We build belt-driven transfer axes for packing lines. We need a ready-to-fit 900 W AC servo motor with timing pulley, holding brake and absolute encoder, 10,000 a year.

1. Rating: 8.59 N m at 1000 rpm, 19.3 N m peak, 2000 rpm at most. Our 200 V three-phase drive gives 7.6 A steady and 17 A peak.
2. Belt: S5M, 15 mm wide, its middle 33 mm in front of the wall face that the unit is bolted to. At 1000 rpm it must run at least 3.5 m/s and pull at least 200 N.
3. Shaft load: 686 N radial at the belt and 196 N axial, for 20,000 hours at 1000 rpm.
4. Machine wall: an opening 130 mm wide and 150 mm high, with four M8 tapped holes around it, 190 mm apart across and 81 mm up. Belt tensioning must take up at least 50 mm of belt length, with hand tools.
5. The bare motor must also fit the standard 130 mm servo mounting: spigot 110 h7, four 9 mm holes on a 145 mm circle, shaft 22 h6 by 70 mm with an 8 mm keyway.
6. Room, cable plugs apart: 200 mm behind that mounting face and 125 mm to either side of the shaft. Mass: 12 kg at most, as one fitter lifts it.
7. With power off it must hold 13.7 N m, and the parked belt may move 1 mm in all. Release is by 24 V, plus or minus 10%.
8. Position: at least 100,000 steps a turn, with turns counted through power cuts. A failed encoder must be replaceable without disturbing the motor's bearings.
9. Existing cables: power plug for shell 20, insert 20-18, thread 1 1/4-18 UNEF; ten-pin JN2 encoder plug.
10. Air up to 40 °C. IP67, except at the shaft exit and unmated pins.
11. Works cost: 320 euros complete.
12. The maker is a mid-sized motor factory with machining, presses, winding and assembly. Foundries, forges, moulders, extruders, platers, electronics houses and catalogue suppliers are within reach.

# The design

## What the belt asks

The speed and the pull bracket the pulley. At 1000 rpm, 3.5 m/s needs 210 mm a turn, or 42 teeth. At 8.59 N m, 200 N allows 270 mm, or 53 teeth. I take 48 teeth: 240 mm a turn, 4.0 m/s, and 8.59 / 0.0382 = 225 N.

Peak torque makes a difference of 505 N between the belt's two runs. A shaft load of 686 N then leaves (686 − 505) / 2 = 90 N in the slack run, so the belt stays taut.

The belt runs 55.5 mm ahead of the front bearing's middle, and the bearings stand 112.5 mm apart. The front one carries 686 × 168 / 112.5 = 1.02 kN, which counts as about 1.2 kN with the axial load and the rear bearing's 120 N spring. A 6305, with a catalogue rating of 22.5 kN, lasts (22.5 / 1.2)³ = 6,600 million turns, or 110,000 h. Grease will end its life first. Where the 22 mm section ends, the shaft sees 686 × 44 / 1045 = 29 MPa in bending. Tripled for the step and circlip groove, 87 MPa stays far below the 250 MPa or so that turning C45 bears.

## The main choices

| Question | Taken | Rejected | Why |
|---|---|---|---|
| Torque at 1000 rpm | Direct drive | 3000 rpm motor with 3:1 reducer | The core could shrink from 45 to 15 mm, but a low-play reducer would take a large share of 320 euros, and its play lies outside the encoder's loop |
| Belt tension | Motor slides with its slotted plate | Fixed motor with idler | The idler adds an arm, a roller and bearings |
| Winding | Twelve single teeth, closed into a ring | One-piece core, needle wound | At about 40% copper instead of 63%, loss rises by more than half |
| Brake | Springs hold, coil releases | Permanent magnet holds | Supply and coil heat vary the current 1.7 to 1; springs need only a minimum, a magnet brake needs a window |
| Encoder | Unit on its own bearings | Disc on the shaft, reader on the housing | Warming by 75 K would move a 0.4 mm gap by 140 × 11.5e-6 × 75 = 0.12 mm |

## Torque within the standard flange

The core is 45 mm long with a 67 mm bore. Rated torque asks for a shear of 8.59 / (2π × 0.0335² × 0.045) = 27 kPa, which a potted winding with neodymium magnets can give. Twelve teeth and ten poles cog 60 times a turn. The two magnet rows therefore stand 3° apart, half a cogging step.

Each tooth has 52 turns of 1.1 mm wire, which fill 49 of 78 mm². Four coils in series make 0.53 ohm a phase. I estimate 7.1 A at rated torque: 3 × 7.1² × 0.53 = 80 W cold and about 110 W hot. At peak I estimate the full 17 A.

## A steel core in an aluminium frame

Iron housings would add about 3 kg and pass the 12 kg limit, so they are aluminium. The core is 0.1 mm larger than its seat, but that grip is gone after 0.1 / (118 × 11.5e-6) = 74 K of warming. The frame therefore goes on over epoxy that sets at 150 °C. The potting resin also fills four pockets behind the core and locks it against turning.

The frame has one section along its length, so it is extruded with its 22 cooling grooves and tie-bolt holes. Milling those from solid would work against the cost aim.

## Parking the load

Six springs of 98 N press an armature, a friction disc and an end plate together. The lining bears at a mean radius of 42 mm: 590 × 2 × 0.042 × 0.4 = 19.8 N m. The required 13.7 N m is reached down to a friction of 0.28.

When wear has opened the air gap from 0.15 to 0.28 mm, release takes about 270 ampere-turns across the gaps. At 21.6 V the hot coil gives 654 × 0.79 × 0.9 / 1.39 = 335. The remainder must drive the iron.

The disc slides on a hexagon 48 mm across flats. This is larger than the 47 mm rear bearing, so the finished brake passes over the bearing at assembly. Play in the hexagon, key and armature guides adds up to 0.8 mm at the belt.

## An encoder that follows the shaft

The shaft carries the encoder on a stub. A thin spring tether stops the encoder's base from turning but lets it follow the shaft. Grating deck, board seat and bearing seats are turned in one chucking, so the gap is set inside the unit. A magnet on the code disc lets the board count turns on battery power.

## Mounting plate and pulley

The plate is 10 mm steel. The motor's M8 screws thread into it over its full thickness; in aluminium I would want about 16 mm. Their ends stand 3 mm proud, inside the wall's opening. Slots 39 mm long give 30 mm of travel, which takes up 60 mm of belt. To hold 686 N by friction, each machine bolt needs 686 / (4 × 0.15) = 1.1 kN, little for an M8.

A bought taper bush rated at 255 N m clamps the pulley without play.

## Materials and processes

| Pieces | Material | Process and what it asks |
|---|---|---|
| Front flange, rear housing, encoder housing and cover, connector box | A380 | Die-cast with draft; seats machined |
| Frame | 6063-T6 | Extruded, sawn, bored |
| Stator and rotor sheets | M400-50A, 0.5 mm | Compound die |
| Shaft | C45 | Turned, milled, ground between centres |
| Brake body | 11SMnPb30 | Turned from tube, milled |
| Armature, end plate | DC01 | Stamped, ground flat |
| Friction disc | Phenolic lining | Hot-pressed, faced, hexagon milled |
| Brake hub | Sintered steel | Pressed with its keyway, bored |
| Encoder base; hub | A380; 6061-T6 | Die-cast and turned; turned |
| Encoder tether | 301 spring strip | Stamped and cranked |
| Tooth insulators; slot liners | PBT-GF30; PET | Moulded; die-cut and folded |
| Tension plate | S235 | Laser-cut; bore and threads milled |
| Pulley; its flanges | 6061-T6; 5052-H32 | Sawn from toothed bar and turned; pressed and staked |
| Gaskets; labels | NBR; PET | Steel-rule die |

Bearings, magnets, glass optics, seals, receptacles, bush and screws are bought.

## Leads and seals

Three motor leads pass through a grommet into the connector box. The brake has a keyed plug there. Frame and box each have an earth screw on a bare seat. A seven-way harness joins the encoder board to its receptacle.

O-rings of 1.5 mm cord lie in 1.15 mm of room, a 23% squeeze. Flat gaskets seal the box and the encoder cover. Box, cover and encoder-housing screws end in blind holes. A lip seal closes the shaft exit.

## Building and repairing

The rotor and front bearing go into the flange first, and the potted stator is guided over them. The brake is built into the rear housing with its disc centred on a mandrel. It is held released by 24 V while the rear end goes on, and four M5 tie bolts close the motor. Box, encoder, plate and pulley follow.

To change an encoder, the fitter removes its cover, plug, receptacle and housing, then the hub screw and the two M3 screws at the tether's feet. The angle between the new disc and the magnets must be measured and stored again. A worn brake means opening the motor.

## Check against the brief

| Need | Verdict |
|---|---|
| 1 Torque, speed, current | To be tested; peak current has no margin, and a shortfall would need more turns of thinner wire or a longer core |
| 2 Belt | Met: 4.0 m/s, 225 N, middle at 33 mm |
| 3 Shaft load, 20,000 h | Met for shaft and bearing fatigue; grease life to be tested |
| 4 Wall and tensioning | Met: 60 mm of belt, with spanner and lever; a jack screw on the machine would make the tension easier to set |
| 5 Standard mounting | Met: spigot 110, holes 9 on 145, shaft 22 by 70, keyway 8 mm |
| 6 Room | Met: 181 mm behind, 113 and 105 mm to the sides |
| 6 Mass | Met: about 10 kg |
| 7 Holding 13.7 N m | To be tested: 19.8 N m at a friction of 0.4 |
| 7 Parked movement | Not shown: 0.8 mm with the drawn play, and 0.06 mm more in the hexagon, by tolerance or wear, makes it 1 mm; wear of the hexagon to be tested |
| 7 Release at 24 V ± 10% | To be tested, worn and hot |
| 8 Encoder | Met: 131,072 steps; replaceable; turn counting to be tested |
| 9 Cables | Met for fit: insert 20-18 in a 1 1/4-18 UNEF barrel, ten-pin JN2; pin order to be agreed with the buyer |
| 10 40 °C air | Missed by the liners: hot spot estimated at 140 °C on the bare plate, but plain PET allows 130 °C, so they need a class F film; wire and resin allow 155 °C; to be tested after that change |
| 10 IP67 | To be tested |
| 11 Cost | Not costed; quotes and working time must be added up against 320 euros before release; direct drive, extruded frame, die-castings and no idler serve it |

Besides the liners, three weak spots remain. With the gap worn to 0.28 mm the springs lose 6 × 34.5 × 0.13 = 27 N and fall to 563 N, and the brake then needs a friction of 0.29. The winding has no temperature sensor and relies on the drive's overload protection; the buyer must confirm that this suits it, or a thermistor must go on the free pins A and C. The hexagon's play lets the parked shaft rock; its tolerances must still be set.

design.py (build123d, millimetres) builds the pieces and their assembly, and ends with product, the parts list, where each made piece names the folder of its shop programs. Its other words: bodies: what moves as one, the first standing still; joins: how the copies of a body hold; joints: a tree, each at 0 in the pose drawn; after: joints that move first; stops: copies that meet at the end of a range; springs: their two ends; cables: drawn only; order: each copy with the way it comes from, and how far; show: about six seconds of the product at work; stands: false if it is held, hung or bolted down; mounted: what a wall, door or bench holds; carries: the load of its use; yearly: how many are made in a year; spec: the ratings, loads, sizes and flows of such a product; drives: what moves each axis. Part 1 of 3:

FILE: design.py
"""900 W AC servo motor, 130 mm frame, with holding brake and absolute encoder, on a tension plate with a timing pulley.

Each piece is built about its own z axis, which lies along the shaft and points to the encoder. A name that
ends in _X is a station along the shaft, from the mounting face. Across the shaft, a piece's -x is the
connector side and its +y the top.
"""
from functools import cache
from math import atan2, cos, degrees, hypot, pi, radians, sin, sqrt, tan

from build123d import *


# ---- Shop sizes
STOCK = 0.5  # left on castings for machining
DRAFT_OUT, DRAFT_IN = 1, 2
LEAD = 0.5  # lead-in chamfers
FIT, PILOT_FIT = 0.04, 0.1  # play of a bearing housing's register and of any other pilot, taken off the spigot
PITCH = {2.5: 0.45, 3: 0.5, 4: 0.7, 5: 0.8, 8: 1.25}
CLEARANCE = {2.5: 2.9, 3: 3.4, 4: 4.5, 5: 5.5, 8: 9}
CORD, CORD_ROOM, CORD_GROOVE = 1.5, 1.15, 2  # O-rings
GASKET_T, GASKET_GAP = 1, 0.8  # free and squeezed
LABEL_T = 0.1

# ---- Front flange: 130 mm servo flange, spigot 110 h7, four 9 mm holes on a 145 circle
FLANGE, FLANGE_CORNERS, FLANGE_T = 130, 165, 12
AXIS_Z = FLANGE / 2
SPIGOT_D, SPIGOT_BORE, SPIGOT_H = 110, 100, 6
MOUNT_PCD = 145
WEB_X, WEB_T, RIB_T = 4, 4, 4
NOSE_D, HUB_D, HUB_X = 48, 72, -1  # behind the pulley
SEAL_D, SEAL_W, SEAL_LIP_D = 40, 7, 37
FRONT_BEARING, FRONT_BEARING_X = (25, 62, 17), 4  # 6305
FACE_POCKET_DEPTH, FACE_RIM, CORNER_CORES = 14, 3.5, (118, 88)
RELIEF_D, RELIEF_X = 53, 2.8  # clears the inner ring
RETAINER_X = FRONT_BEARING_X + FRONT_BEARING[2]
BEARING_PINCH = 0.15  # the outer ring stands proud of its seat by more than its width's tolerance, so the retainer grips it
HUB_END_X = RETAINER_X - BEARING_PINCH
RETAINER_D, RETAINER_BORE, RETAINER_T, RETAINER_PCD, RETAINER_THREAD = 86, 55, 2, 74, 9.5
REGISTER_H, FRONT_LIP, REAR_LIP, GROOVE_AT = 5, 3.2, 2.8, 1.5

# ---- Frame
FRAME_X, REAR_X, ENCODER_X, END_X = 18, 105.5, 136.5, 180.5
FRAME_L, REAR_L = REAR_X - FRAME_X, ENCODER_X - REAR_X
FLAT, CORE_D, LAND, FIN_LAND = 63, 128, 42.5, 40.5  # from the axis: flats, and the sides of the corner reliefs
GROOVE_W, GROOVE_PITCH, GROOVE_FIRST, GROOVE_DEPTHS = 3, 6, 17.5, (1.5, 3.5, 6, 9)
FIN_R, SHALLOW_R = 1.3, 0.7  # fin tips, groove floors and arm corners; the shallowest groove
GROOVES = {0: (-3, -2, -1, 1, 2, 3), 90: (-3, -2, -1, 1, 2, 3, 4), 180: (-3, 3), 270: (-3, -2, -1, 1, 2, 3, 4)}  # side: grooves from its middle
TIE_PCD, TIE_ANGLE, TIE_L, TIE_THREAD = 135, 58, 130, 13
TIE_HOLE = 5.8  # ISO 273 coarse, as the frame's holes stay as extruded
RAW_BORE, FRONT_REGISTER, REAR_REGISTER = 116, 117, 122
WINDOW_X, WINDOW, WINDOW_R = 92.5, (11, 22), 3.5  # lead window under the box
EARTH_X, EARTH_V, EARTH_WASHER = 66.5, -14, (4.3, 8, 0.5)  # earth screw under the box
EARTH_SEAT_D, EARTH_SEAT_DEPTH = 8.5, 0.2  # spot-faced and left bare of paint

# ---- Stator: twelve segments, wound singly, closed into a ring, shrunk and bonded into the frame, and potted
STATOR_D, STATOR_BORE = 118, 67
SHRINK_FIT = 0.1  # the frame goes on hot over epoxy, which fills the gap and sets at 150 C, so the seat stays tight up to that heat
RESIN_KEY_X, RESIN_KEY_D, RESIN_KEY_W, RESIN_KEY_DEPTH = 84, 20, 6, 1.5  # four pockets in the frame's bore lock the potted core both ways
SHEET, SHEETS, STACK_X = 0.5, 90, 36
STACK_L = SHEET * SHEETS
SLOTS, POLES = 12, 10
TOOTH_W, SHOE_R, YOKE_R, SLOT_MOUTH = 10, 35.5, 50, 2.5
TONGUE_D, TONGUE_R, STACK_GROOVE_D, JOINT_GROOVE_D = 2.8, 55.5, 3, 1.6
LOCATOR, LOCATOR_R, LOCATOR_L, INSULATOR_FOOT = (4, 2), 52, 3, (4, 6, 1.5)
LINER_T, CUFF, FLAP_LAP, FLAP_PLAY = 0.25, 2.5, 4, 0.02  # the liner stands proud of the stack by its cuff, and its two flaps lap over the coil
SADDLE_R = 1
SADDLE_T = CUFF + SADDLE_R
CHEEK_H = 11.5
INNER_CHEEK, OUTER_CHEEK = (1.6, 17.4, 8), (2.4, 25.2, CHEEK_H)  # thickness, width, height
PEG_D, PEG_H, PEG_R = 1.6, 2.5, YOKE_R + OUTER_CHEEK[0] / 2
COIL_GAP, COIL_EDGE, TURNS, WIRE_D, COIL_END_R, COIL_END_V = 1.2, 0.3, 52, 1.1, 44, 3.5
RESIN_NOSE = 2.8  # the resin's front face falls back by this at the bore, clear of the retainer's screws
RING_X = STACK_X + STACK_L + CHEEK_H
RING_D, RING_BORE, RING_T, LEAD_PAD_R = 113, 71, 0.8, 53  # the board is thin, so that its live copper keeps its distance from the brake's screws

# ---- Shaft: 22 h6, 70 long, keyway 8 x 4 x 45, M5 x 12 in its end
SHAFT_D, SHAFT_OUT, KEYWAY, END_THREAD = 22, 70, (8, 4, 45), 12
KEYWAY_ANGLE = 70
CENTRE_D = 6.5  # mouth of the 60 degree centres, which lie outside both end threads (DIN 332 form D)
COLLAR_D, CORE_SEAT_D, HUB_SEAT_D, NECK_D, STUB_D = 34, 30, 25, 14, 10
CIRCLIP_GROOVE_D, CIRCLIP_GROOVE_W, CIRCLIP_T = 23.9, 1.3, 1.2  # DIN 471, 25 mm
BEARING_FIT, CORE_FIT = 0.012, 0.04  # interference
CORE_KEYWAY, HUB_KEY = (6, 2), (8, 7, 16)

# ---- Rotor
ROTOR_CORE_D, RIDGE, SKEW = 56, (0.8, 1.2), 3
MAGNET_T, MAGNET_EDGE, MAGNET_ARC, BAND_T = 4.6, 3.5, 33, 0.3
MAGNET_L = 22.2  # each row lies against its balance ring; the gap between the rows takes the tolerances of magnets and stack
BALANCE_D, BALANCE_T, BALANCE_FIT = 62, 5, 0.09
BALANCE_BORE = CORE_SEAT_D + CORE_FIT - BALANCE_FIT

# ---- Rear housing
REAR_WALL, ARM_CORE_ANGLE = 4, 33
DIMPLE_PCD, DIMPLE_D, DIMPLE_DEPTH = 112, 4, 2.5
REAR_BEARING, REAR_BEARING_X, WAVE_H = (20, 47, 14), 118, 2  # 6204
BOSS_X, SHAFT_HOLE = 116, 16
PAD_D, PAD_H, PAD_RECESS = 74, 3, (54, 1)  # under the encoder housing

# ---- Brake
BRAKE_D, BRAKE_BORE, BRAKE_X, BRAKE_L = 112, 56, 112, 16.5
POCKET_BORE, POCKET_D, POCKET_DEPTH = 74, 96, 12  # the coil's groove
BRAKE_TURNS, BRAKE_WIRE_D = 654, 0.355
AIR_GAP, ARMATURE_T, DISC_T, END_PLATE_T, PLATE_BORE = 0.15, 4.8, 5, 3.8, 57
SPACER_COUNT, SPACER_D, SPACER_BORE, SPACER_PCD, SPACER_THREAD, SPACER_PLAY = 4, 7, 4.2, 104, 8.5, 0.2
SPACER_L = AIR_GAP + ARMATURE_T + DISC_T  # matched in sets to the armature and the disc, so that the gap is true under the springs' load
DISC_FLOAT = 0.4  # the spacers cage the loose disc within the lead-in of its hexagon
DISC_D, LINING_BORE, LINING_RELIEF = SPACER_PCD - SPACER_D - 2 * DISC_FLOAT, 72, 0.3
SPRINGS, SPRING_PCD, SPRING_D, SPRING_WIRE, SPRING_FREE, SPRING_COILS = 6, 65, 6.5, 1.3, 16, 6
SPRING_HOLE, SPRING_DEPTH = 7, 13
BRAKE_SCREW_ANGLE, BRAKE_THREAD = 60, 10.5
NOTCH_W, NOTCH_DEPTH, PLATE_NOTCH = 12, 7.5, 5  # way of the brake's leads, in the body and in the plates
BRAKE_HUB_X, BRAKE_HUB_L, HEX_L, HEX_AF, HEX_CORNERS, HUB_NECK_D = 93, 18, 12, 48, 54, 38
HEX_PLAY, HEX_LEAD, HEX_CHAMFER = 0.15, 2, 0.8
ARMATURE_X = BRAKE_X - AIR_GAP - ARMATURE_T
END_PLATE_X = BRAKE_X - SPACER_L - END_PLATE_T

# ---- Encoder housing and cover
CAN_D, CAN_L, CAN_DRAFT = 81, 37, 1.5
BULGE_D, BULGE_W = 87, 56
CAN_RIB_W, CAN_RIB_R = 11, 42
SOCKET_PAD, SOCKET_PAD_W, SOCKET_PAD_Z = 50, 29, 8.5
BASE_T, BASE_A, BASE_B = 6, (56, 83), (80, 61)
LUG_PITCH, LUG_THREAD = (48, 74), 4.8
COVER_SCREWS = [(37.5, 0), (0, 37.5), (-43, 0), (0, -37.5)]
CAN_BOSS_D, CAN_BOSS_L, COVER_THREAD = 9.6, 11, 6.3
COVER_X = ENCODER_X + CAN_L + GASKET_GAP
COVER_H, COVER_WALL, COVER_EDGE, EAR_H, NOTCH_D = END_X - COVER_X, 2.5, 1.5, 3.7, 6.6
LIP_D, LIP_H, LIP_PLAY = 65, 2.3, 0.25
SIGNAL_X, SIGNAL_END, SIGNAL_FLANGE, SIGNAL_PITCH = 159, 60, 24, 18
SIGNAL_HOLE, SIGNAL_HOLE_DEPTH, SIGNAL_SEAL_D, SIGNAL_THREAD = 16, 3.5, 20, 5
WIRE_WAY, WIRE_WAY_END = (10.4, 13.4), 32  # behind the receptacle it passes under the cover screw, whose hole stays blind

# ---- Encoder: a unit on bearings of its own, carried by the shaft's stub and kept from turning by a spring tether
# Here a name that ends in _Z is a height above the stub's shoulder, where the base's feet and the hub both begin
MOUNT_X = ENCODER_X + PAD_H
TETHER_T, TETHER_RING, TETHER_W, TETHER_RISE, TETHER_BEND, TETHER_KNEE, TETHER_TOE = 0.3, (42, 54), 12, 3.6, 1.2, 27.3, 36
FOOT_PCD, FOOT_THREAD, LEG_PCD, LEG_D, LEG_THREAD = 66, 6.5, 48, 7, 6.5
STUB_X, STUB_L, STUB_THREAD = MOUNT_X + TETHER_RISE + TETHER_T, 12, 9.5
ENCODER_BEARING, BEARING_FLANGE, BOND = (15, 21, 4), (23, 0.8), 0.02  # F6702; play of a bonded seat
FRONT_SEAT_Z, REAR_SEAT_Z, BEARING_BOSS_D, FLANGE_ROOM = 1.5, 10.3, 27, 23.6
MOUNT_D, MOUNT_BORE, FLOOR_Z, DECK_D, DECK_Z, BOARD_Z, RIM_H = 60, 55, 9.5, 44, 12, 18.7, 1.2
POST_PCD, POST_D, POST_ANGLES, POST_THREAD = 51, 6, (60, 180, 290), 5.2  # uneven, so that the board fits one way only
TRACK_R, TRACK_ANGLE, GRATING, GRATING_GAP, PHOTO_ARRAY = 17.5, 90, (7, 11, 1), 0.4, (5, 6, 2)
LAMP_Z, LAMP_CAN, LAMP_FLANGE, LAMP_TUBE_D, LENS_Z, LENS = 2.5, (4.7, 2.7), (5.4, 0.3), 12.5, 8.5, (9, 1, 3.2)  # lens: diameter, edge and centre thickness
LAMP_BORES = [(LAMP_CAN[0] + PILOT_FIT, LAMP_Z), (LENS[0] - 1, LAMP_Z + LAMP_CAN[1]), (LENS[0] + PILOT_FIT, LENS_Z)]  # diameter and floor of each
LAMP_PAD_R, LAMP_LEAD_U, LAMP_BUSH = 25.4, 1.25, (0.7, 1.5, 5)
CODE_DISC_D, CODE_DISC_BORE, CODE_DISC_T, TURN_MAGNET, CENTRING = 42, 18, 1, (24, 1.5), 0.2
DISC_SEAT_D, DISC_SEAT_Z, SHOULDER_D = 22, DECK_Z + GRATING[2] + GRATING_GAP, 16.8
DISC_HUB_L = DISC_SEAT_Z + CODE_DISC_T + TURN_MAGNET[1]
BOARD_X, BOARD_D, BOARD_BORE, BOARD_T, BOARD_HOLE = STUB_X + BOARD_Z, 57 - PILOT_FIT, 12, 1.6, CLEARANCE[2.5]
SOCKET_U, SOCKET_WAYS, SOCKET_PITCH = 19, 7, 2

# ---- Connector box, cast in one with the barrel of the power receptacle: shell size 20, 1 1/4-18 UNEF, insert 20-18
BOX_X, BOX, BOX_TOP, BOX_WALL, BOX_PITCH = 77.5, (48, 43), 97.5, 3, (39, 35)
BOX_BOSS_D, BOX_SCREW_L = 8, 38
BOX_THREAD = 4.3  # blind, so that no water passes the gasket along a screw
BOX_U, POWER_END = FLAT + GASKET_GAP, 113
BOX_H, BARREL_H = BOX_TOP - BOX_U, POWER_END - BOX_U
POWER_THREAD, POWER_PITCH, POWER_THREAD_L, BARREL_NECK_D, BARREL_BORE, BARREL_KEY = 31.75, 25.4 / 18, 10, 30, 27.4, (2, 1)
POWER_U, INSERT_D, INSERT_L, INSERT_FLANGE_T = BOX_TOP - 1, 20.8, 6, 2  # the insert's seat in the barrel
BOND_SPOT, BOND_Z, BOND_THREAD = (7, -14.3), 12, 6  # the box's own earth screw
BRAKE_SOCKET_X, BRAKE_LEAD_V = 73.5, 3.75  # the brake's plug lies under the box, between two phase leads
PHASE_PITCH, CUP_L = 7.5, 8
SMALL_CONTACTS = {"G": (6, 5.5), "H": (7.5, 0), "A": (6, -5.5), "E": (-6, 5.5), "D": (-7.5, 0), "C": (-6, -5.5)}
SIGNAL_CONTACTS = {n + 1: (u, v) for n, (u, v) in enumerate([(-2.6, 3), (-2.6, 0), (-2.6, -3), (0, 4.5), (0, 1.5), (0, -1.5), (0, -4.5), (2.6, 3), (2.6, 0), (2.6, -3)])}

# ---- Tension plate
PLATE, PLATE_T = (210, 130), 10
PLATE_OPENING = SPIGOT_D + PILOT_FIT  # the spigot's size is fixed by its standard
PLATE_SLOT, PLATE_SLOT_PITCH = (39, 9), (190, 81)

# ---- Pulley: 48 teeth of 5 mm pitch for an S5M belt, 15 wide
TEETH, TIP_D, TOOTH_DEPTH, TOOTH_GAP, TOOTH_TIP_R = 48, 75.43, 1.8, 3.25, 0.55
PULLEY_X, PULLEY_L, PULLEY_W, TEETH_W, PULLEY_HUB_D = -54, 38, 22, 17, 62
RIM_D, RIM_FLAT_D, RIM_SEAT_D, RIM_T, RIM_FLARE, STAKE = 83, 75, 68, 1.5, 12, 0.7
RIM_BORE = RIM_SEAT_D + 0.25
BUSH_D, BUSH_PCD, BUSH_ANGLE, BUSH_FLANGE_T = 42, 33.5, 36, 5
BUSH_X, BUSH_L, BUSH_GAP = PULLEY_X - 3, 22, 2

RATING_LABEL, RATING_X = (50, 31), 79
WARNING_SIDE, WARNING_X = 16, 33
CODE_LABEL = (12, 35)


# ---- Helpers
def lean(depth, angle):
    """How far a drafted wall leans over its depth."""
    return depth * tan(radians(angle))


def polar(diameter, count, start=0.0):
    """Points on a bolt circle."""
    return [(diameter / 2 * cos(radians(start + 360 * k / count)), diameter / 2 * sin(radians(start + 360 * k / count))) for k in range(count)]


def corners(pitch):
    return [(a * pitch[0] / 2, b * pitch[1] / 2) for a, b in ((1, 1), (-1, 1), (-1, -1), (1, -1))]


def outline(points, plane=Plane.XY):
    """A polygon; a third figure rounds that corner."""
    with BuildSketch(plane) as sketch:
        Polygon(*[p[:2] for p in points], align=None)
        for p in points:
            if len(p) > 2:
                fillet(sketch.vertices().sort_by_distance((p[0], p[1], 0))[0], p[2])
    return sketch.sketch


def section(points):
    """A half section of (radius, height), to be revolved."""
    return outline(points, Plane.XZ)


def ring(bore, outside, z0, z1, edge=0.0):
    """The half section of a ring, with chamfers if an edge is given."""
    a, b = bore / 2, outside / 2
    if not edge:
        return section([(a, z0), (b, z0), (b, z1), (a, z1)])
    return section([(a, z0 + edge), (a + edge, z0), (b - edge, z0), (b, z0 + edge), (b, z1 - edge), (b - edge, z1), (a + edge, z1), (a, z1 - edge)])


def pad(width, height, z, at=(0, 0), angle=0.0, corner=0.0):
    """A rectangle at height z, moved and then turned about the axis."""
    with BuildSketch(Plane.XY.offset(z).rotated((0, 0, angle))) as sketch:
        with Locations(at):
            RectangleRounded(width, height, corner) if corner else Rectangle(width, height)
    return sketch.sketch


def drafted(width, height, z0, z1, draft, at=(0, 0), angle=0.0, corner=0.0):
    """The two ends of a rounded block that narrows from z0 to z1, to be lofted."""
    slope = lean(abs(z1 - z0), draft)
    return [pad(width, height, z0, at, angle, corner), pad(width - 2 * slope, height - 2 * slope, z1, at, angle, corner - slope)]


def cone(diameter, z0, z1, angle):
    """The half section of a boss or core pin that has its diameter at z0 and narrows toward z1."""
    return section([(0, z0), (diameter / 2, z0), (diameter / 2 - lean(abs(z1 - z0), angle), z1), (0, z1)])


def drill_depth(size, thread):
    """Full-diameter depth of the tap drill under a blind thread."""
    return thread + 2 * PITCH[size]


@cache
def tapped_hole(size, thread):
    """A blind thread with its tap drill, down from z = 0."""
    core, deep = (size - PITCH[size]) / 2, drill_depth(size, thread)
    with BuildPart() as hole:
        revolve(section([(0, 0), (size / 2, 0), (size / 2, -thread), (core, -thread), (core, -deep), (0, -deep - core / tan(radians(59)))]))
    return hole.part


@cache
def peg(diameter, length, angle):
    """A drafted boss or core pin on z = 0; a negative length hangs down."""
    with BuildPart() as boss:
        revolve(cone(diameter, 0, length, angle))
    return boss.part


def place(points, z, flip=False):
    return [Location((x, y, z), (180 * flip, 0, 0)) for x, y in points]


def register(diameter, z, way):
    """A housing's spigot from its joint face at z, with O-ring groove and lead-in: (radius, height) toward its end."""
    r = (diameter - FIT) / 2
    steps = [(r, 0), (r, GROOVE_AT), (diameter / 2 - CORD_ROOM, GROOVE_AT), (diameter / 2 - CORD_ROOM, GROOVE_AT + CORD_GROOVE),
             (r, GROOVE_AT + CORD_GROOVE), (r, REGISTER_H - LEAD), (r - LEAD, REGISTER_H)]
    return [(radius, z + way * h) for radius, h in steps]


def groove_places():
    """Side, offset from its middle and depth of each cooling groove."""
    return [(side, (GROOVE_FIRST + (abs(n) - 1) * GROOVE_PITCH) * n / abs(n), GROOVE_DEPTHS[abs(n) - 1]) for side, row in GROOVES.items() for n in row]


@cache
def frame_outline(z=0.0, inset=0.0, grooved=True):
    """Four arms on a round core, with all corners rounded; the sides with a fourth fin are narrower."""
    with BuildSketch(Plane.XY.offset(z)) as sketch:
        Circle(CORE_D / 2 - inset)
        Rectangle(2 * (FLAT - inset), 2 * (FLAT - inset), mode=Mode.INTERSECT)
        for side, row in GROOVES.items():
            land = FIN_LAND if 4 in row else LAND
            add(pad(FLAT - inset, LAND + land - 2 * inset, 0, ((FLAT - inset) / 2, (land - LAND) / 2), side))
        for side, offset, depth in groove_places() if grooved else []:
            add(pad(2 * (depth + inset), GROOVE_W + 2 * inset, 0, (FLAT, offset), side), mode=Mode.SUBTRACT)
        rounds = {}
        for corner in sketch.vertices():
            across, along = sorted((abs(corner.X), abs(corner.Y)))
            radius = SHALLOW_R if across < GROOVE_FIRST + GROOVE_W else FIN_R
            rounds.setdefault(radius - inset if along > FLAT - inset - 0.1 else radius + inset, []).append((corner.X, corner.Y, 0))
        for radius, spots in rounds.items():
            fillet([sketch.vertices().sort_by_distance(spot)[0] for spot in spots], radius)
    return sketch.sketch


def cast_outline(z0, z1, grooved):
    """The two ends of the frame's outline on a casting, drafted from z0, to be lofted."""
    return [frame_outline(z0, 0, grooved), frame_outline(z1, lean(z1 - z0, DRAFT_OUT), grooved)]


TIES = polar(TIE_PCD, 4, TIE_ANGLE)
RESIN_KEYS = polar(STATOR_D + 2 * RESIN_KEY_DEPTH - RESIN_KEY_D, len(TIES), TIE_ANGLE)
MOUNTS = polar(MOUNT_PCD, 4, 45)
RETAINER_HOLES = polar(RETAINER_PCD, 4, 45)
LUGS = corners(LUG_PITCH)
FEET = polar(FOOT_PCD, 2, 90)
LEGS = polar(LEG_PCD, 2)
POSTS = [polar(POST_PCD, 1, angle)[0] for angle in POST_ANGLES]
SPACERS = polar(SPACER_PCD, SPACER_COUNT, 180 / SPACER_COUNT)
SPRING_SEATS = polar(SPRING_PCD, SPRINGS, 30)
BRAKE_SCREWS = polar(SPRING_PCD, 3, BRAKE_SCREW_ANGLE)
DIMPLES = polar(DIMPLE_PCD, 3, 90)
TOOTH_ANGLES = [(k + 0.5) * 360 / SLOTS for k in range(SLOTS)]
BUSH_SCREWS = polar(BUSH_PCD, 8)


# ---- Housings
def face_pocket(z, inset, side):
    """Cores out the flange along one side, between the spigot and the rim, clear of the tie bolt."""
    near, far = -TIE_PCD / 2 * cos(radians(TIE_ANGLE)) + 6, LAND - FACE_RIM - 1
    with BuildSketch(Plane.XY.offset(z).rotated((0, 0, side))) as pocket:
        with Locations((0, (near + far) / 2)):
            Rectangle(FLAT - FACE_RIM + 1.5 - inset, far - near - 2 * inset, align=(Align.MIN, Align.CENTER))
        Circle(SPIGOT_D / 2 + 2 + inset, mode=Mode.SUBTRACT)
        fillet(pocket.vertices(), 2 - inset)
    return pocket.sketch


@cache
def flange_pockets():
    # In the mounting face
    with BuildPart() as pockets:
        for side in GROOVES:
            loft([face_pocket(-STOCK, 0, side), face_pocket(FACE_POCKET_DEPTH, lean(FACE_POCKET_DEPTH, 3), side)], ruled=True)
        for angle in range(45, 360, 90):
            loft(drafted(6, 24, -STOCK, FLANGE_T - 3, 3, (SPIGOT_D / 2 + 5, 0), angle, 2.5), ruled=True)
        with Locations(place(corners(CORNER_CORES) + corners(CORNER_CORES[::-1]), -STOCK)):
            add(peg(6, FLANGE_T - 3 + STOCK, 3))
    return pockets.part


@cache
def front_flange_casting():
    nose, end, floor, top = -SPIGOT_H - STOCK, FRAME_X + REGISTER_H + STOCK, WEB_X + WEB_T, RETAINER_X + STOCK
    seat, room, hub = FRONT_BEARING[1] / 2, FRONT_REGISTER / 2 - FRONT_LIP, HUB_D / 2
    with BuildPart() as casting:
        extrude(pad(FLANGE, FLANGE, -STOCK), FLANGE_T + STOCK, taper=DRAFT_OUT)
        revolve(cone(FLANGE_CORNERS, -STOCK, FLANGE_T, DRAFT_OUT), mode=Mode.INTERSECT)
        loft(cast_outline(FLANGE_T, FRAME_X + STOCK, False), ruled=True)
        revolve(cone(SPIGOT_D + 3 * STOCK, -STOCK, nose, DRAFT_IN))
        revolve(cone(FRONT_REGISTER + 3 * STOCK, FRAME_X + STOCK, end, DRAFT_IN))
        # The recess inside the spigot, the room for the coil ends, and the cored bore
        revolve(section([(NOSE_D / 2, nose), (SPIGOT_BORE / 2, nose), (SPIGOT_BORE / 2 - 0.6, WEB_X, 1.5), (hub + 0.4, WEB_X, 1.5), (hub, HUB_X, 1.5),
                         (NOSE_D / 2 + 0.4, HUB_X, 1.5)]), mode=Mode.SUBTRACT)
        revolve(section([(0, end), (room, end), (room - 0.7, floor, 1.5), (hub + 0.6, floor, 1.5), (hub, top), (0, top)]), mode=Mode.SUBTRACT)
        revolve(section([(0, nose), (SEAL_D / 2 - 0.3, nose), (SEAL_D / 2 - 0.7, SEAL_W + nose), (SEAL_LIP_D / 2 - 0.4, SEAL_W + nose),
                         (SEAL_LIP_D / 2 - 0.5, RELIEF_X), (RELIEF_D / 2 - 0.1, RELIEF_X, 0.6), (RELIEF_D / 2, FRONT_BEARING_X + STOCK), (seat - 0.9, FRONT_BEARING_X + STOCK, 0.6),
                         (seat - 0.3, top), (0, top)]), mode=Mode.SUBTRACT)
        add(flange_pockets(), mode=Mode.SUBTRACT)
        for angle in range(45, 360, 90):
            extrude(pad(room - hub, RIB_T, WEB_X, ((room + hub) / 2 - 2, 0), angle), HUB_X + 1 - WEB_X, taper=3)
        for angle in range(0, 360, 45):  # inner ribs
            extrude(pad(room - hub + 4, RIB_T, floor, ((room + hub) / 2, 0), angle), FRAME_X - 1 - floor, taper=3)
        with Locations(place(RETAINER_HOLES, floor)):
            add(peg(9.5, top - floor, DRAFT_IN))
        with Locations(place(MOUNTS, FLANGE_T)):
            add(peg(CLEARANCE[8] - STOCK, -FLANGE_T - STOCK, DRAFT_IN), mode=Mode.SUBTRACT)
        with Locations(place(TIES, FRAME_X + STOCK)):
            add(peg(3.9, -drill_depth(5, TIE_THREAD), DRAFT_OUT), mode=Mode.SUBTRACT)
    return casting.part


FLANGE_FRONT = [(SPIGOT_D / 2 - 0.01, 0), (SPIGOT_D / 2 - 0.01, LEAD - SPIGOT_H), (SPIGOT_D / 2 - 0.01 - LEAD, -SPIGOT_H)]
SEAL_SEAT = [(SEAL_D / 2 + LEAD, -SPIGOT_H), (SEAL_D / 2, LEAD - SPIGOT_H), (SEAL_D / 2, SEAL_W - SPIGOT_H), (SEAL_LIP_D / 2, SEAL_W - SPIGOT_H), (SEAL_LIP_D / 2, FRONT_BEARING_X + 1)]
FRONT_SEAT = [(FRONT_BEARING[1] / 2 + LEAD, HUB_END_X), (FRONT_BEARING[1] / 2, HUB_END_X - LEAD), (FRONT_BEARING[1] / 2, FRONT_BEARING_X), (RELIEF_D / 2 - 1, FRONT_BEARING_X)]


def make_front_flange():
    far, end, inside = FLANGE_CORNERS, FRAME_X + REGISTER_H, RETAINER_D / 2 + 5
    with BuildPart() as flange:
        add(front_flange_casting())
        revolve(section([(0, -far), (far, -far), (far, 0), *FLANGE_FRONT, *SEAL_SEAT, (0, SEAL_SEAT[-1][1])]), mode=Mode.SUBTRACT)
        revolve(section([(0, far), (far, far), (far, FRAME_X), *register(FRONT_REGISTER, FRAME_X, 1), (inside, end), (inside, HUB_END_X), *FRONT_SEAT,
                         (0, FRONT_SEAT[-1][1])]), mode=Mode.SUBTRACT)
        with Locations(MOUNTS):
            Hole(CLEARANCE[8] / 2)
        with Locations(place(TIES, FRAME_X)):
            add(tapped_hole(5, TIE_THREAD), mode=Mode.SUBTRACT)
        with Locations(place(RETAINER_HOLES, HUB_END_X)):
            add(tapped_hole(4, RETAINER_THREAD), mode=Mode.SUBTRACT)
    return flange.part


@cache
def frame_profile():
    with BuildSketch() as profile:
        add(frame_outline())
        Circle(RAW_BORE / 2, mode=Mode.SUBTRACT)
        with Locations(TIES):
            Circle(TIE_HOLE / 2, mode=Mode.SUBTRACT)
    return profile.sketch


CORE_STOP = STACK_X - FRAME_X  # the core stops here; the corner is undercut, and takes the spare epoxy
FRAME_BORE = [(REAR_REGISTER / 2 + LEAD, FRAME_L), (REAR_REGISTER / 2, FRAME_L - 2 * LEAD), (REAR_REGISTER / 2, FRAME_L - REGISTER_H - LEAD),
              (STATOR_D / 2 + LEAD, FRAME_L - REGISTER_H - LEAD), (STATOR_D / 2, FRAME_L - REGISTER_H - 3 * LEAD),
              (STATOR_D / 2, CORE_STOP + 4 * LEAD), (STATOR_D / 2 + LEAD, CORE_STOP + LEAD), (STATOR_D / 2 + LEAD, CORE_STOP), (FRONT_REGISTER / 2, CORE_STOP),
              (FRONT_REGISTER / 2, 2 * LEAD), (FRONT_REGISTER / 2 + LEAD, 0)]
BOX_HOLES = corners(BOX_PITCH)


def side_plane(distance, z):
    """On the connector side: x along the shaft, y to the top, z outward."""
    return Plane((-distance, 0, z), x_dir=(0, 0, 1), z_dir=(-1, 0, 0))


def resin_keys(z):
    """Where a keyseat cutter bites into the bore, behind the core."""
    with BuildSketch(Plane.XY.offset(z)) as keys:
        with Locations(RESIN_KEYS):
            Circle(RESIN_KEY_D / 2)
    return keys.sketch


def make_frame():
    with BuildPart() as frame:
        extrude(frame_profile(), FRAME_L)
        revolve(section([(0, FRAME_L), *FRAME_BORE, (0, 0)]), mode=Mode.SUBTRACT)
        extrude(resin_keys(RESIN_KEY_X - FRAME_X), RESIN_KEY_W, mode=Mode.SUBTRACT)
        with BuildSketch(side_plane(FLAT, BOX_X - FRAME_X)):
            with Locations((WINDOW_X - BOX_X, 0)):
                RectangleRounded(*WINDOW, WINDOW_R)
            with Locations((EARTH_X - BOX_X, EARTH_V)):
                Circle(4 / 2)
        extrude(amount=-10, mode=Mode.SUBTRACT)
        with BuildSketch(side_plane(FLAT, EARTH_X - FRAME_X)):
            with Locations((0, EARTH_V)):
                Circle(EARTH_SEAT_D / 2)
        extrude(amount=-EARTH_SEAT_DEPTH, mode=Mode.SUBTRACT)
        for diameter, depth in ((3, BOX_THREAD), (3 - PITCH[3], drill_depth(3, BOX_THREAD))):
            with BuildSketch(side_plane(FLAT, BOX_X - FRAME_X)):
                with Locations(BOX_HOLES):
                    Circle(diameter / 2)
            extrude(amount=-depth, mode=Mode.SUBTRACT)
    return frame.part


BOSS_Z, BRAKE_SEAT_Z = BOSS_X - REAR_X, BRAKE_X + BRAKE_L - REAR_X
WAVE_SEAT_Z = REAR_BEARING_X + REAR_BEARING[2] + WAVE_H - REAR_X


@cache
def rear_pockets():
    # In the joint face, outside the O-ring
    floor = REAR_L - REAR_WALL
    with BuildPart() as pockets:
        for angle in [side + TIE_ANGLE for side in GROOVES] + [ARM_CORE_ANGLE, ARM_CORE_ANGLE + 180]:
            loft(drafted(8.8, 7, -STOCK, floor, DRAFT_IN, (TIE_PCD / 2 - 0.9, 0), angle, 3.3), ruled=True)
    return pockets.part


@cache
def rear_housing_casting():
    front, back, floor, top = -REGISTER_H - STOCK, REAR_L + STOCK, REAR_L - REAR_WALL, REAR_L + PAD_H + STOCK
    room, boss, seat = REAR_REGISTER / 2 - REAR_LIP, BRAKE_BORE / 2, REAR_BEARING[1] / 2
    recess, sunk = PAD_RECESS[0] / 2, REAR_L + PAD_H - PAD_RECESS[1]
    with BuildPart() as casting:
        loft(cast_outline(-STOCK, back, True), ruled=True)
        revolve(cone(REAR_REGISTER + 3 * STOCK, -STOCK, front, DRAFT_IN))
        # The pad for the encoder and its housing
        revolve(section([(0, back), (PAD_D / 2 + 0.7, back), (PAD_D / 2 + 0.4, top), (recess, top), (recess - 0.3, sunk), (0, sunk)]))
        # The brake's room round the bearing boss
        revolve(section([(0, front), (room, front), (room - lean(floor - front, DRAFT_OUT), floor, 2), (boss + 0.9, floor, 1.5), (boss + 0.3, BOSS_Z - STOCK),
                         (seat - 0.3, BOSS_Z - STOCK), (seat - 0.9, WAVE_SEAT_Z - STOCK), (SHAFT_HOLE / 2 - 0.3, WAVE_SEAT_Z - STOCK), (SHAFT_HOLE / 2 - 0.7, top), (0, top)]), mode=Mode.SUBTRACT)
        with Locations(place(LUGS + FEET + BRAKE_SCREWS, floor)):
            add(peg(8.8, BRAKE_SEAT_Z - STOCK - floor, 3))
        for angle in range(0, 360, 60):
            extrude(pad(room - boss, RIB_T - 1, floor, ((room + boss) / 2, 0), angle + 30), BRAKE_SEAT_Z + 1 - floor, taper=3)
        add(rear_pockets(), mode=Mode.SUBTRACT)
        with Locations(place(TIES, floor)):
            add(peg(CLEARANCE[5] - 2 * STOCK, back - floor, DRAFT_IN), mode=Mode.SUBTRACT)
        for size, spots, depth in ((CLEARANCE[4] - STOCK, BRAKE_SCREWS, 10), (2.3, FEET, FOOT_THREAD + 1)):
            with Locations(place(spots, top)):
                add(peg(size, -depth, DRAFT_IN), mode=Mode.SUBTRACT)
    return casting.part


BRAKE_PILOT = [(BRAKE_D / 2 - 2, BRAKE_SEAT_Z), ((BRAKE_BORE - PILOT_FIT) / 2, BRAKE_SEAT_Z), ((BRAKE_BORE - PILOT_FIT) / 2, BOSS_Z + LEAD), ((BRAKE_BORE - PILOT_FIT) / 2 - LEAD, BOSS_Z)]
# Bored H7 to the bearing's size: the outer ring floats in it, and the aluminium grows away from the ring as it warms
REAR_SEAT = [(REAR_BEARING[1] / 2 + LEAD, BOSS_Z), (REAR_BEARING[1] / 2, BOSS_Z + LEAD), (REAR_BEARING[1] / 2, WAVE_SEAT_Z), (SHAFT_HOLE / 2, WAVE_SEAT_Z)]
ENCODER_SEAT = [((PAD_D - PILOT_FIT) / 2, REAR_L), ((PAD_D - PILOT_FIT) / 2, REAR_L + PAD_H - LEAD), ((PAD_D - PILOT_FIT) / 2 - LEAD, REAR_L + PAD_H)]


def make_rear_housing():
    far, inside = FLANGE_CORNERS, BRAKE_PILOT[0][0]
    with BuildPart() as housing:
        add(rear_housing_casting())
        revolve(section([(0, -far), (far, -far), (far, 0), *register(REAR_REGISTER, 0, -1), (inside, -REGISTER_H), *BRAKE_PILOT, *REAR_SEAT, (0, WAVE_SEAT_Z)]), mode=Mode.SUBTRACT)
        revolve(section([(0, far), (far, far), (far, REAR_L), *ENCODER_SEAT, (0, ENCODER_SEAT[-1][1])]), mode=Mode.SUBTRACT)
        Hole(SHAFT_HOLE / 2)
        with Locations(TIES):
            Hole(CLEARANCE[5] / 2)
        with Locations(BRAKE_SCREWS):
            Hole(CLEARANCE[4] / 2)
        with Locations(place(DIMPLES, REAR_L)):
            Hole(DIMPLE_D / 2, DIMPLE_DEPTH)
        with Locations(place(LUGS, REAR_L)):
            add(tapped_hole(3, LUG_THREAD), mode=Mode.SUBTRACT)
        with Locations(place(FEET, REAR_L + PAD_H)):
            add(tapped_hole(3, FOOT_THREAD), mode=Mode.SUBTRACT)
    return housing.part


def can_outline(z, inset, pad_reach):
    """Round, with a bulge and a flat pad on the connector side; inset from the encoder housing's foot."""
    with BuildSketch(Plane.XY.offset(z)) as sketch:
        Circle(BULGE_D / 2 - inset)
        Rectangle(BULGE_D, BULGE_W - 2 * inset, align=(Align.MAX, Align.CENTER), mode=Mode.INTERSECT)
        Circle(CAN_D / 2 - inset)
        Rectangle(pad_reach, SOCKET_PAD_W - 2 * inset, align=(Align.MAX, Align.CENTER))
        fillet([v for v in sketch.vertices() if v.X < 0 and abs(v.Y) > 1], 2)
    return sketch.sketch


CAN_LEAN = lean(CAN_L, CAN_DRAFT)
CAN_ROOM = [(PAD_D / 2 - 0.3, -STOCK), (PAD_D / 2 - 0.3 - lean(CAN_L + 2 * STOCK, DRAFT_IN), CAN_L + STOCK)]
CAN_MOUTH = [(PAD_D / 2 + CORD_GROOVE, 0), (PAD_D / 2 + CORD_GROOVE, CORD_ROOM), (PAD_D / 2, CORD_ROOM), (PAD_D / 2, PAD_H + 1), (PAD_D / 2 - 1, PAD_H + 2)]
SIGNAL_HOLES = corners((SIGNAL_PITCH, SIGNAL_PITCH))
SIGNAL_Z = SIGNAL_X - ENCODER_X


@cache
def pad_pockets():
    with BuildPart() as pockets:
        for side in (-1, 1):
            loft(drafted(16, 7, CAN_L + STOCK, SIGNAL_Z - SIGNAL_PITCH / 2 - 1, DRAFT_IN, (15.5 - SOCKET_PAD, side * 7.5), corner=2.5), ruled=True)
    return pockets.part


@cache
def signal_core():
    """What the die's slide leaves free: the receptacle's seat, the wire way behind it, and the step between pad and foot."""
    seat, face = STOCK - SIGNAL_HOLE_DEPTH, side_plane(SOCKET_PAD, SIGNAL_Z)
    with BuildPart() as way:
        revolve(cone(SIGNAL_HOLE - STOCK, 2, seat, DRAFT_IN))
        extrude(pad(*WIRE_WAY, seat, corner=4.5), WIRE_WAY_END - SOCKET_PAD - seat, taper=DRAFT_IN)
    with BuildPart() as core:
        with BuildSketch(side_plane(SOCKET_PAD + 2, 0)):
            Rectangle(2 * SOCKET_PAD_Z, SOCKET_PAD_W + 3)
        extrude(amount=-14, taper=DRAFT_IN)
        revolve(cone(BULGE_D + 2 * lean(SOCKET_PAD_Z, CAN_DRAFT) - 0.3, -SOCKET_PAD_Z - 1, SOCKET_PAD_Z + 1, CAN_DRAFT), mode=Mode.SUBTRACT)
        with Locations(face):
            add(way.part)
    return core.part


@cache
def encoder_housing_casting():
    """As the die's two halves shape it; the slide cores it after them."""
    top = CAN_L + STOCK
    with BuildPart() as casting:
        loft([can_outline(-STOCK, 0, SOCKET_PAD + 1), can_outline(top, CAN_LEAN, SOCKET_PAD + 0.3)], ruled=True)
        for angle in (0, 90, 270):
            loft(drafted(CAN_RIB_R, CAN_RIB_W, -STOCK, top, DRAFT_OUT, (CAN_RIB_R / 2, 0), angle, 2), ruled=True)
        for size in (BASE_A, BASE_B):
            loft(drafted(*size, -STOCK, BASE_T, DRAFT_IN, corner=2), ruled=True)
        with Locations(place(LUGS, BASE_T)):
            add(peg(NOTCH_D, CAN_L, -DRAFT_IN), mode=Mode.SUBTRACT)
        revolve(section([(0, -STOCK), *CAN_ROOM, (0, top)]), mode=Mode.SUBTRACT)
        for angle in (0, 90, 270):  # screw bosses
            loft(drafted(7, CAN_BOSS_D, top, top - CAN_BOSS_L, DRAFT_IN, (LIP_D / 2 + LIP_PLAY + 3.5, 0), angle, 3), ruled=True)
        # Cored out behind the pad
        add(pad_pockets(), mode=Mode.SUBTRACT)
    return casting.part


def make_encoder_housing():
    far = FLANGE
    with BuildPart() as housing:
        add(encoder_housing_casting())
        add(signal_core(), mode=Mode.SUBTRACT)
        revolve(section([(0, -1), (far, -1), (far, 0), *CAN_MOUTH, (0, CAN_MOUTH[-1][1])]), mode=Mode.SUBTRACT)
        split(bisect_by=Plane.XY.offset(CAN_L), keep=Keep.BOTTOM)
        split(bisect_by=Plane.YZ.offset(-SOCKET_PAD), keep=Keep.TOP)
        with Locations(LUGS):
            Hole(CLEARANCE[3] / 2)
        with Locations(place(COVER_SCREWS, CAN_L)):
            add(tapped_hole(3, COVER_THREAD), mode=Mode.SUBTRACT)
        with Locations(side_plane(SOCKET_PAD, SIGNAL_Z)):
            Hole(SIGNAL_HOLE / 2, SIGNAL_HOLE_DEPTH)
            Hole(SIGNAL_SEAL_D / 2, CORD_ROOM)
            with Locations(SIGNAL_HOLES):
                add(tapped_hole(2.5, SIGNAL_THREAD), mode=Mode.SUBTRACT)
    return housing.part


@cache
def encoder_cover_casting():
    ceiling, inside = COVER_H - COVER_WALL, LIP_D / 2 - 1.8
    with BuildPart() as casting:
        slope = lean(COVER_H, DRAFT_IN)
        loft([can_outline(0, CAN_LEAN, SOCKET_PAD - 0.5), can_outline(COVER_H, CAN_LEAN + slope, SOCKET_PAD - 0.5 - slope)], ruled=True)
        fillet(casting.edges().group_by(Axis.Z)[-1], COVER_EDGE)
        for angle in (0, 90, 270):
            loft(drafted(8, CAN_BOSS_D, 0, EAR_H, DRAFT_IN, (CAN_RIB_R - lean(CAN_L, DRAFT_OUT) - 4, 0), angle, 2), ruled=True)
        # Each screw head lies in a notch that is open to the rim
        for x, y in COVER_SCREWS:
            extrude(pad(2 * NOTCH_D, NOTCH_D, EAR_H, (hypot(x, y) + NOTCH_D / 2, 0), degrees(atan2(y, x)), NOTCH_D / 2 - 0.1), COVER_H, taper=-5, mode=Mode.SUBTRACT)
        # The lip that centres it, and its hollow
        revolve(cone(LIP_D, 0, -LIP_H, 3))
        revolve(section([(0, -LIP_H), (inside, -LIP_H), (inside - 0.6, ceiling, 1.5), (0, ceiling)]), mode=Mode.SUBTRACT)
    return casting.part


def make_encoder_cover():
    with BuildPart() as cover:
        add(encoder_cover_casting())
        with Locations(COVER_SCREWS):
            Hole(CLEARANCE[3] / 2)
    return cover.part


INSERT_SEAT_Z, INSERT_HOLE = POWER_U - BOX_U, INSERT_D + 2 * PILOT_FIT
THREAD_DEPTH, THREAD_ROOT = 5 / 8 * POWER_PITCH * cos(pi / 6), POWER_PITCH / 4  # the Unified form
THREAD_Z, THREAD_LEAD = BARREL_H - POWER_THREAD_L, (POWER_THREAD - BARREL_NECK_D) / 2
BARREL = [(BARREL_NECK_D / 2, BARREL_H), (POWER_THREAD / 2, BARREL_H - THREAD_LEAD), (POWER_THREAD / 2, THREAD_Z + THREAD_LEAD), (BARREL_NECK_D / 2, THREAD_Z), (BARREL_NECK_D / 2, BOX_H)]


@cache
def connector_box_casting():
    spread, ceiling, mouth = 2 * lean(BOX_H + STOCK, DRAFT_OUT), BOX_H - BOX_WALL, BARREL_H + STOCK
    bore, flare = BARREL_BORE / 2, lean(mouth - INSERT_SEAT_Z, DRAFT_OUT)
    with BuildPart() as room:
        extrude(pad(BOX[0] - 2 * BOX_WALL + spread, BOX[1] - 2 * BOX_WALL + spread, -STOCK), ceiling + STOCK, taper=DRAFT_IN)
        with Locations(place(BOX_HOLES, ceiling)):
            add(peg(BOX_BOSS_D + 1, -ceiling - STOCK, DRAFT_IN), mode=Mode.SUBTRACT)
        fillet(room.edges() - room.edges().group_by(Axis.Z)[0], 1)
    with BuildPart() as casting:
        loft(drafted(BOX[0] + spread, BOX[1] + spread, -STOCK, BOX_H + STOCK, DRAFT_OUT, corner=2.5), ruled=True)
        revolve(cone(POWER_THREAD + 3 * STOCK, BOX_H + STOCK, mouth, DRAFT_OUT))
        add(room.part, mode=Mode.SUBTRACT)
        revolve(section([(0, ceiling), (INSERT_HOLE / 2, ceiling), (INSERT_HOLE / 2 + 0.1, INSERT_SEAT_Z), (bore, INSERT_SEAT_Z), (bore + flare, mouth), (0, mouth)]), mode=Mode.SUBTRACT)
        with Locations((*BOND_SPOT, ceiling)):
            add(peg(BOX_BOSS_D + 0.7, BOND_Z - EARTH_SEAT_DEPTH - ceiling, DRAFT_OUT))
        extrude(pad(RIB_T + 1.5, 3, ceiling, (BOND_SPOT[0], BOX_WALL - BOX[1] / 2)), BOND_Z + LEAD - ceiling, taper=DRAFT_IN)
        # The key clocks the insert and the cable's plug
        extrude(pad(2 * BARREL_KEY[1], BARREL_KEY[0], INSERT_SEAT_Z, (bore, 0)), BARREL_H - INSERT_SEAT_Z - 2, taper=0.5)
    return casting.part


def thread_turn():
    """One turn of the barrel's thread groove, up from z = 0."""
    root, rise = POWER_THREAD / 2 - THREAD_DEPTH, THREAD_DEPTH + 0.1
    mouth = THREAD_ROOT / 2 + lean(rise, 30)
    with BuildPart() as turn:
        with BuildLine() as way:
            Helix(POWER_PITCH, POWER_PITCH, root)
        sweep(section([(root, -THREAD_ROOT / 2), (root + rise, -mouth), (root + rise, mouth), (root, THREAD_ROOT / 2)]), way.line, is_frenet=True)
    return turn.part


def make_connector_box():
    far, turn = FLANGE, thread_turn()
    with BuildPart() as box:
        add(connector_box_casting())
        split(bisect_by=Plane.XY, keep=Keep.TOP)
        revolve(section([(0, BARREL_H), *BARREL, (far, BOX_H), (far, far), (0, far)]), mode=Mode.SUBTRACT)
        for k in range(-1, int(POWER_THREAD_L / POWER_PITCH) + 1):
            with Locations((0, 0, THREAD_Z + k * POWER_PITCH)):
                add(turn, mode=Mode.SUBTRACT)
        with Locations(BOX_HOLES):
            Hole(CLEARANCE[3] / 2)
        with Locations(place([BOND_SPOT], BOND_Z, flip=True)):
            Cylinder(EARTH_SEAT_D / 2, 2 * EARTH_SEAT_DEPTH, align=(Align.CENTER, Align.CENTER, Align.MIN), mode=Mode.SUBTRACT)
            add(tapped_hole(4, BOND_THREAD), mode=Mode.SUBTRACT)
    return box.part


def make_tension_plate():
    with BuildPart() as plate:
        with BuildSketch():
            Rectangle(*PLATE)
            with Locations(corners(PLATE_SLOT_PITCH)):
                SlotOverall(*PLATE_SLOT, rotation=90, mode=Mode.SUBTRACT)
        extrude(amount=PLATE_T)
        with Locations((0, 0, PLATE_T)):
            CounterSinkHole(PLATE_OPENING / 2, PLATE_OPENING / 2 + LEAD, counter_sink_angle=90)
        with Locations(MOUNTS):
            Hole(8 / 2)
    return plate.part


def make_bearing_retainer():
    with BuildPart() as retainer:
        revolve(ring(RETAINER_BORE, RETAINER_D, 0, RETAINER_T))
        with Locations(RETAINER_HOLES):
            Hole(CLEARANCE[4] / 2)
    return retainer.part

# ---- Gaskets and labels
def make_box_gasket():
    with BuildPart() as gasket:
        with BuildSketch(mode=Mode.PRIVATE) as window:
            Rectangle(BOX[0] - 2 * BOX_WALL, BOX[1] - 2 * BOX_WALL)
            with Locations(BOX_HOLES):
                Circle(CLEARANCE[3] / 2 + BOX_WALL + 0.1, mode=Mode.SUBTRACT)
        with BuildSketch():
            RectangleRounded(BOX[0] + 0.2, BOX[1] + 0.2, 2)
            add(window.sketch, mode=Mode.SUBTRACT)
            with Locations(BOX_HOLES):
                Circle(CLEARANCE[3] / 2, mode=Mode.SUBTRACT)
        extrude(amount=GASKET_T)
    return gasket.part


def make_cover_gasket():
    with BuildPart() as gasket:
        with BuildSketch():
            add(can_outline(0, CAN_LEAN, SOCKET_PAD - 0.5))
            for angle in (0, 90, 270):
                add(pad(8, CAN_BOSS_D, 0, (CAN_RIB_R - lean(CAN_L, DRAFT_OUT) - 4, 0), angle, 2))
            Circle(LIP_D / 2 + LIP_PLAY, mode=Mode.SUBTRACT)
            with Locations(COVER_SCREWS):
                Circle(CLEARANCE[3] / 2, mode=Mode.SUBTRACT)
        extrude(amount=GASKET_T)
    return gasket.part


def make_rating_label():
    with BuildPart() as label:
        extrude(pad(*RATING_LABEL, 0, corner=1), LABEL_T)
    return label.part


def make_warning_label():
    with BuildPart() as label:
        extrude(outline([(x, y, 1) for x, y in polar(2 * WARNING_SIDE / sqrt(3), 3, -90)]), LABEL_T)
    return label.part


def make_encoder_label():
    with BuildPart() as label:
        extrude(pad(*CODE_LABEL, 0, corner=0.5), LABEL_T)
    return label.part


# ---- Stator
def slot_edge(radius, gap):
    """Across a tooth, how far it is to the middle of the slot, less half a gap."""
    return radius * tan(pi / SLOTS) - gap / 2 / cos(pi / SLOTS)


def turned(point, angle):
    c, s = cos(radians(angle)), sin(radians(angle))
    return (point[0] * c - point[1] * s, point[0] * s + point[1] * c, *point[2:])


def both_flanks(half):
    """An outline about the tooth's middle, from its upper half."""
    return [*half, *[(p[0], -p[1], *p[2:]) for p in reversed(half)]]


SHOE_TIP = [(radius, slot_edge(radius, SLOT_MOUTH)) for radius in (STATOR_BORE / 2 - 3, SHOE_R)]


def make_stator_lamination():
    # One sheet of a segment: a tooth with its length of yoke, tongued on one side and grooved on the other
    root, joint = 2 * LINER_T, 180 / SLOTS
    with BuildPart() as lamination:
        with BuildSketch():
            add(outline(both_flanks([*SHOE_TIP, (SHOE_R, TOOTH_W / 2, root), (YOKE_R, TOOTH_W / 2, root), *[(radius, slot_edge(radius, 0)) for radius in (YOKE_R, FLAT)]])))
            Circle((STATOR_D + SHRINK_FIT) / 2, mode=Mode.INTERSECT)
            Circle(STATOR_BORE / 2, mode=Mode.SUBTRACT)
            for side, mode in ((1, Mode.ADD), (-1, Mode.SUBTRACT)):
                with Locations(turned((TONGUE_R, 0), side * joint)):
                    Circle(TONGUE_D / 2, mode=mode)
            # The welds lie in grooves, under the frame's seat
            for diameter, angle in ((STACK_GROOVE_D, 0), (JOINT_GROOVE_D, joint), (JOINT_GROOVE_D, -joint)):
                with Locations(turned((STATOR_D / 2, 0), angle)):
                    Circle(diameter / 2, mode=Mode.SUBTRACT)
            with Locations((LOCATOR_R, 0)):
                SlotOverall(*LOCATOR, mode=Mode.SUBTRACT)
        extrude(amount=SHEET)
    return lamination.part


COIL_R0, COIL_R1, COIL_HOLE = SHOE_R + LINER_T, YOKE_R - LINER_T, TOOTH_W + 2 * LINER_T
LINER_L = STACK_L + 2 * CUFF


def liner_face(inset):
    """The liner's corners, from the tip of the shoe's flap round the coil to the tip of the yoke's flap; inset from its outer face."""
    shoe, yoke, flank, bend = SHOE_R + inset, YOKE_R - inset, TOOTH_W / 2 + inset, 2 * LINER_T - inset
    under = COIL_GAP - 2 * (LINER_T - inset)
    over = under - 2 * (LINER_T + FLAP_PLAY)
    tip = lambda along, gap: turned((along, -gap / 2), 180 / SLOTS)
    start = SHOE_R / cos(pi / SLOTS) + 1
    return [tip(start + FLAP_LAP, over), (shoe, slot_edge(shoe, over), bend), (shoe, flank, bend), (yoke, flank, bend), (yoke, slot_edge(yoke, under), bend), tip(start, under)]


def make_slot_liner():
    # The winder holds the creased flaps open; shut, they part the coil from the shoe's tip and from its neighbour
    with BuildPart() as liner:
        extrude(outline(liner_face(0) + liner_face(LINER_T)[::-1]), LINER_L / 2, both=True)
    return liner.part


def make_tooth_insulator():
    # Saddle and cheeks lie flush with the tooth, so that the liner's cuff laps them all round and the coil lies on the liner
    with BuildPart() as insulator:
        with BuildSketch(Plane.YZ.offset(SHOE_R - 1)) as saddle:
            Rectangle(TOOTH_W, SADDLE_T, align=(Align.CENTER, Align.MIN))
            fillet(saddle.vertices().group_by(Axis.Y)[-1], SADDLE_R)
        extrude(amount=YOKE_R - SHOE_R + 2)
        for (thick, wide, high), centre in ((INNER_CHEEK, SHOE_R - INNER_CHEEK[0] / 2), (OUTER_CHEEK, PEG_R), (INSULATOR_FOOT, PEG_R + INSULATOR_FOOT[0] / 2)):
            extrude(pad(thick, wide, 0, (centre, 0)), high, taper=DRAFT_OUT)
        with BuildSketch():
            with Locations((LOCATOR_R, 0)):
                SlotOverall(LOCATOR[0] - PILOT_FIT, LOCATOR[1] - PILOT_FIT)
        extrude(amount=-LOCATOR_L)
        with Locations((PEG_R, 0, CHEEK_H)):
            add(peg(PEG_D, PEG_H, DRAFT_IN))
    return insulator.part


def coil_build(radius):
    """How thick the winding lies on the tooth."""
    return slot_edge(radius, COIL_GAP) - COIL_HOLE / 2


def coil_turn(radius, build):
    """The way of a turn that lies so far off the liner."""
    with BuildSketch(Plane.YZ.offset(radius)) as turn:
        RectangleRounded(COIL_HOLE + 2 * build, STACK_L + 2 * (SADDLE_T + build), SADDLE_R + build)
    return turn.sketch


def make_coil():
    # Both ends are led up through the connection board; the turns are drawn as their envelope
    layers = [(COIL_R0, COIL_EDGE), (COIL_R0 + COIL_EDGE, 0), (COIL_R1 - COIL_EDGE, 0), (COIL_R1, COIL_EDGE)]
    with BuildPart() as coil:
        loft([coil_turn(radius, coil_build(radius) - edge) for radius, edge in layers], ruled=True)
        loft([coil_turn(radius, edge) for radius, edge in layers], ruled=True, mode=Mode.SUBTRACT)
        with BuildSketch(Plane.XY.offset(STACK_L / 2 + SADDLE_T + 1)):
            with Locations((COIL_END_R, -COIL_END_V), (COIL_END_R, COIL_END_V)):
                Circle(WIRE_D / 2)
        extrude(amount=CHEEK_H - SADDLE_T - 1 + RING_T)
    return coil.part


def make_winding_resin():
    # Poured in the frame round a mandrel, up to the board; what soaks between the turns and the flaps is not drawn
    half, bore = STACK_L / 2, STATOR_BORE / 2
    end, front, rear = half + CHEEK_H, FRONT_REGISTER / 2, STATOR_D / 2
    with BuildPart() as wound_tooth:
        loft([coil_turn(radius, coil_build(radius)) for radius in (SHOE_R - 0.5, YOKE_R + 0.5)], ruled=True)
        with Locations(Pos(0, 0, half), Location((0, 0, -half), (180, 0, 0))):
            add(make_tooth_insulator())
        with Locations((COIL_END_R, -COIL_END_V, end), (COIL_END_R, COIL_END_V, end)):
            Cylinder(WIRE_D / 2, CHEEK_H)
        extrude(outline(both_flanks([SHOE_TIP[0], (COIL_R0, slot_edge(COIL_R0, SLOT_MOUTH))])), half, both=True)
    with BuildPart() as resin:
        revolve(section([(bore, RESIN_NOSE - end), (YOKE_R - 2, -end), (front, -end), (front, 0), (rear, 0), (rear, end), (bore, end)]))
        extrude(resin_keys(RESIN_KEY_X - STACK_X - half), RESIN_KEY_W)
        for radii, reach in (((SHOE_R, FLAT), half), ((SHOE_R, YOKE_R), LINER_L / 2)):
            with BuildSketch():
                RegularPolygon(radii[1], SLOTS, major_radius=False)
                RegularPolygon(radii[0], SLOTS, major_radius=False, mode=Mode.SUBTRACT)
            extrude(amount=reach, both=True, mode=Mode.SUBTRACT)
        with PolarLocations(0, SLOTS, TOOTH_ANGLES[0]):
            add(wound_tooth.part, mode=Mode.SUBTRACT)
        # A plug in the lead window keeps the grommet's room free
        extrude(pad(2 * (FLAT - RING_D / 2), WINDOW[1] + 3, WINDOW_X - WINDOW[0] / 2 - LEAD - STACK_X - half, (-FLAT, 0)), CHEEK_H, mode=Mode.SUBTRACT)
    return resin.part


COIL_HOLE_D, PEG_HOLE = 1.4, 1.8
COIL_ENDS = [turned((COIL_END_R, side * COIL_END_V), angle) for angle in TOOTH_ANGLES for side in (-1, 1)]
PEGS = [turned((PEG_R, 0), angle) for angle in TOOTH_ANGLES]


def make_connection_board():
    with BuildPart() as board:
        with BuildSketch():
            Circle(RING_D / 2)
            Circle(RING_BORE / 2, mode=Mode.SUBTRACT)
            with Locations(COIL_ENDS):
                Circle(COIL_HOLE_D / 2, mode=Mode.SUBTRACT)
            with Locations(PEGS):
                Circle(PEG_HOLE / 2, mode=Mode.SUBTRACT)
        extrude(amount=RING_T)
    return board.part


# ---- Rotor
def shaft_steps():
    """Diameter and far end of each step, from the output end."""
    return [(SHAFT_D - 0.01, SEAL_W - SPIGOT_H), (FRONT_BEARING[0] + BEARING_FIT, RETAINER_X), (COLLAR_D, STACK_X - BALANCE_T),
            (CORE_SEAT_D + CORE_FIT, BRAKE_HUB_X), (HUB_SEAT_D - 0.02, REAR_BEARING_X), (REAR_BEARING[0] + BEARING_FIT, REAR_BEARING_X + REAR_BEARING[2] + LEAD),
            (NECK_D, STUB_X), (STUB_D - 0.02, STUB_X + STUB_L)]


def shaft_profile(stock=None):
    """(radius, station) along the shaft, with any stock by diameter; each step has a lead-in on the side from which its part comes."""
    points, start, steps = [], -SHAFT_OUT, shaft_steps()
    for k, (diameter, end) in enumerate(steps):
        more = (stock or {}).get(diameter, 0)
        r, lead = diameter / 2 + more, LEAD + more
        rises, falls = k == 0 or steps[k - 1][0] < diameter, k == len(steps) - 1 or steps[k + 1][0] < diameter
        points += [(r - lead, start), (r, start + lead)] if rises else [(r, start)]
        points += [(r, end - lead), (r - lead, end)] if falls else [(r, end)]
        start = end
    return points


CENTRE_DEPTH = CENTRE_D / 2 / tan(radians(30))
CIRCLIP_GROOVES = (FRONT_BEARING_X - CIRCLIP_GROOVE_W, BRAKE_HUB_X + BRAKE_HUB_L)
